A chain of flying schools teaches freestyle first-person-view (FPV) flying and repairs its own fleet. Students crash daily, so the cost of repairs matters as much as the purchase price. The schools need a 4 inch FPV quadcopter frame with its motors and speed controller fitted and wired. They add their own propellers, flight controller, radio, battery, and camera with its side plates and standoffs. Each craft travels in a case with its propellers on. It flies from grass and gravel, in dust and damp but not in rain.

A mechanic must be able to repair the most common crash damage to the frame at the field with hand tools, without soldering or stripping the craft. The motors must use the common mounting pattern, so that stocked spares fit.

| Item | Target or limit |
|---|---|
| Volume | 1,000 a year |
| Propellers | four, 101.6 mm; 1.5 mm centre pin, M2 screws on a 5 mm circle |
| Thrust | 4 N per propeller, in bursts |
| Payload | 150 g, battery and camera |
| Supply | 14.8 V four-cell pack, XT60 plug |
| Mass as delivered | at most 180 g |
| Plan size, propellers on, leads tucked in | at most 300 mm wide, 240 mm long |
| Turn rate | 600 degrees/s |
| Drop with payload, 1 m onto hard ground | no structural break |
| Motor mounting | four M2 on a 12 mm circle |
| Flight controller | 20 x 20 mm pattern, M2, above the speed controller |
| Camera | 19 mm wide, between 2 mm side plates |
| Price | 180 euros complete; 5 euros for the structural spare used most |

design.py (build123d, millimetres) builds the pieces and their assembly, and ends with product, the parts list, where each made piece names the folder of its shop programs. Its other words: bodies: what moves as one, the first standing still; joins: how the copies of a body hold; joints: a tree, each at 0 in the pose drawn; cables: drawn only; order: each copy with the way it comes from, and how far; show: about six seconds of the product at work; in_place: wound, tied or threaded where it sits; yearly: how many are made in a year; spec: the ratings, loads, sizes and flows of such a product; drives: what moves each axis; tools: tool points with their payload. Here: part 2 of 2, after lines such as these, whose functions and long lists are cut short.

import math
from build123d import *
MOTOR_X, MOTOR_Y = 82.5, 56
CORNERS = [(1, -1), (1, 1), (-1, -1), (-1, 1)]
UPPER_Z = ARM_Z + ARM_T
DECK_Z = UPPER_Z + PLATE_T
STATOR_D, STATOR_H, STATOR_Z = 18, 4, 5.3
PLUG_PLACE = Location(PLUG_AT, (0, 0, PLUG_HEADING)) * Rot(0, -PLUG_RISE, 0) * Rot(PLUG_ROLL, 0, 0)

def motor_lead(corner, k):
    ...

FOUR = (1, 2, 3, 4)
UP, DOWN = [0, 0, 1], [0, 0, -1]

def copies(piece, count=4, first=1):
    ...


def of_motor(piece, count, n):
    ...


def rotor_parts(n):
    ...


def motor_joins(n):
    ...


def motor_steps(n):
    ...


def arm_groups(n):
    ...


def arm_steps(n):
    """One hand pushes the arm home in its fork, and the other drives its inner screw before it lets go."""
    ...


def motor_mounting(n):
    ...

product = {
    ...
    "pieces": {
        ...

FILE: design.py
        "Capacitor bed": {"bought": "neutral-cure silicone adhesive", "material": "silicone", "finish": "black rubber", "grams": 0.06},
        "Phase solder": {"bought": "solder Sn96.5Ag3Cu0.5, motor pad", "material": "tin", "finish": "tin", "grams": 0.06},
        "Battery solder": {"bought": "solder Sn96.5Ag3Cu0.5, battery pad", "material": "tin", "finish": "tin", "grams": 0.45},
        # Each lead is stranded copper in silicone; its bared ends lie in the solder and in the plug's cups
        "Red lead": {"bought": "silicone wire 14 AWG, red", "material": "copper", "finish": "#e8322c rubber", "grams": 2.1},
        "Black lead": {"bought": "silicone wire 14 AWG, black", "material": "copper", "finish": "black rubber", "grams": 2.1},
        "Battery plug": {"bought": "XT60 male battery plug, 60 A", "material": "PA6", "finish": "black plastic", "grams": 3.2},
    },
    "bodies": {"frame": ["Lower plate-1"], **{f"rotor {n}": rotor_parts(n) for n in FOUR}},
    # Every screw and stack nut also has medium threadlocker in its metal thread
    "joins": [
        *[join for n in FOUR for join in motor_joins(n)],
        *[[f"Press nut-{n}", "Upper plate-1", "press"] for n in FOUR],
        *[[f"Press nut-{n + 4}", f"Arm-{n}", "press"] for n in FOUR],
        *[[dowel, "Arm key-1", "press"] for dowel in copies("Key dowel", 2)],
        *[[bush, f"Tip guard-{n}", "press"] for n in FOUR for bush in of_motor("Guard bush", 4, n)],
        *[[f"Cover tape-{n}", f"{other}-{n}", "glue"] for n in FOUR for other in ("Arm", "Wire cover")],
        *[[f"{soft}-{n}", f"Stack screw-{n}", "press"] for n in FOUR for soft in ("Grommet", "Stack spacer")],
        *[[f"Grommet-{n}", "ESC board-1", "snap"] for n in FOUR],
        *[[part, "ESC board-1", "solder"] for part in ["Signal socket-1", "Bulk capacitor-1", *copies("Phase solder", 12), *copies("Battery solder", 2)]],
        *[[lead, end, "solder"] for lead, pad in (("Red lead-1", "Battery solder-1"), ("Black lead-1", "Battery solder-2")) for end in (pad, "Battery plug-1")],
        *[["Capacitor bed-1", other, "glue"] for other in ("Bulk capacitor-1", "Red lead-1", "Black lead-1")],
        ["Top plate-1", "Red lead-1", "linked"],  # not screwed down yet: both leads pass through its windows
    ],
    # Rotors 1 and 4 turn clockwise from above, 2 and 3 anticlockwise.
    "joints": [{"name": f"rotor {n}", "type": "hinge", "on": "frame", "moves": f"rotor {n}", "at": [sx * MOTOR_X, sy * MOTOR_Y, UPPER_Z + STATOR_Z], "axis": [0, 0, sx * sy]} for n, (sx, sy) in zip(FOUR, CORNERS)],
    # Direct drive, 2.7 mN m/A: 10 A rated, 15 A peak; 3500 rpm/V x 14.8 V = 51,800 rpm.
    "drives": [{"joint": f"rotor {n}", "by": [f"Stator core-{n}", f"Flux ring-{n}"], "rated": 0.027, "peak": 0.04, "speed": 51800 * 6, "brake": False} for n in FOUR],
    "tools": [{"on": "Upper plate-1", "at": [0, 0, DECK_Z], "payload_kg": 0.15}],  # battery and thumb camera; they ride on the top plate once it is on its standoffs
    # Battery rail: four lithium polymer cells, 14.8 V, about 12 A in flight and 60 A in bursts, by the XT60 plug and the two 14 AWG leads to the ESC's tab.
    # The 470 uF capacitor and a 26 V suppressor lie across that tab; with 40 V MOSFETs the ESC bears six cells (25.2 V).
    # Gate rail 10 V, 15 mA, by a linear regulator; logic rail 3.3 V, 40 mA, by a step-down converter: both on the ESC, from the battery rail.
    # Motors 1 to 4: one controller, gate driver and six MOSFETs each on the ESC, by three 22 AWG leads, 15 A peak; position by back-EMF on the same leads.
    # Current sensor: two shunts with Kelvin taps and an amplifier on the ESC, 25 mV/A to 130 A, to the signal socket. No brake, encoder, fuse or stop button: the radio disarms and the plug isolates.
    "cables": [motor_lead(corner, k) for corner in CORNERS for k in range(3)],
    "order": [
        *[step for n in FOUR for step in motor_steps(n)],
        *[group for n in FOUR for group in arm_groups(n)],
        {"group": "key", "steps": [{"put": ["Arm key-1"]}, {"put": copies("Key dowel", 2), "from": UP, "travel": 8}]},
        {"group": "deck", "steps": [
            {"put": ["Upper plate-1"]},
            {"put": copies("Press nut"), "from": UP, "travel": 5},
            {"put": copies("Stack screw"), "from": DOWN, "travel": 24},
            {"put": copies("Stack nut"), "from": UP, "travel": 22}]},
        {"group": "esc", "steps": [
            {"put": ["ESC board-1"]},
            {"put": ["Signal socket-1"], "from": DOWN, "travel": 5},
            {"put": ["Bulk capacitor-1"], "from": DOWN, "travel": 8},
            {"put": copies("Grommet"), "from": UP, "travel": 8}]},
        {"put": ["Lower plate-1"]},
        {"put": ["@key"], "from": UP, "travel": 10},
        *[step for n in FOUR for step in arm_steps(n)],
        {"put": ["@deck"], "from": UP, "travel": 10},  # onto the two dowels
        *[{"put": [f"@outer screw {n}"], "from": DOWN, "travel": 14} for n in FOUR],
        *[step for n in FOUR for step in motor_mounting(n)],
        {"put": ["@esc"], "from": UP, "travel": 22},
        {"put": copies("Stack spacer"), "from": UP, "travel": 14},
        {"put": copies("Cover tape"), "from": UP, "travel": 22},
        {"put": copies("Wire cover"), "from": UP, "travel": 22},
        {"put": copies("Phase solder", 12) + copies("Battery solder", 2), "from": UP, "travel": 16},  # melted on with the iron
        # The leads are soldered first, and the plate is then slid over their free ends
        {"put": ["Top plate-1"], "from": UP, "travel": 40},
        {"put": ["Red lead-1", "Black lead-1"], "in_place": "threaded"},
        {"put": ["Capacitor bed-1"], "in_place": "poured"},
        {"put": ["Battery plug-1"], "from": list(Plane(PLUG_PLACE).x_dir), "travel": 15},
    ],
    # The bench test before propellers go on: each motor is run alone to check its direction, then all four together.
    "show": [*[{"move": {f"rotor {n}": 360}, "seconds": 0.7} for n in FOUR], {"move": {f"rotor {n}": 2880 for n in FOUR}, "seconds": 3.5, "steady": True}],
    "spec": {
        "grams": 160,
        "volts": 14.8,
        "mates": [["Upper plate-1", "holes 20"], ["Arm-1", "PCD 12"], ["Bell top-1", "PCD 5"]],
        "loads": [{"on": f"Bell top-{n}", "newtons": 4, "way": UP} for n in FOUR],  # full thrust of a 4 inch propeller
    },
}
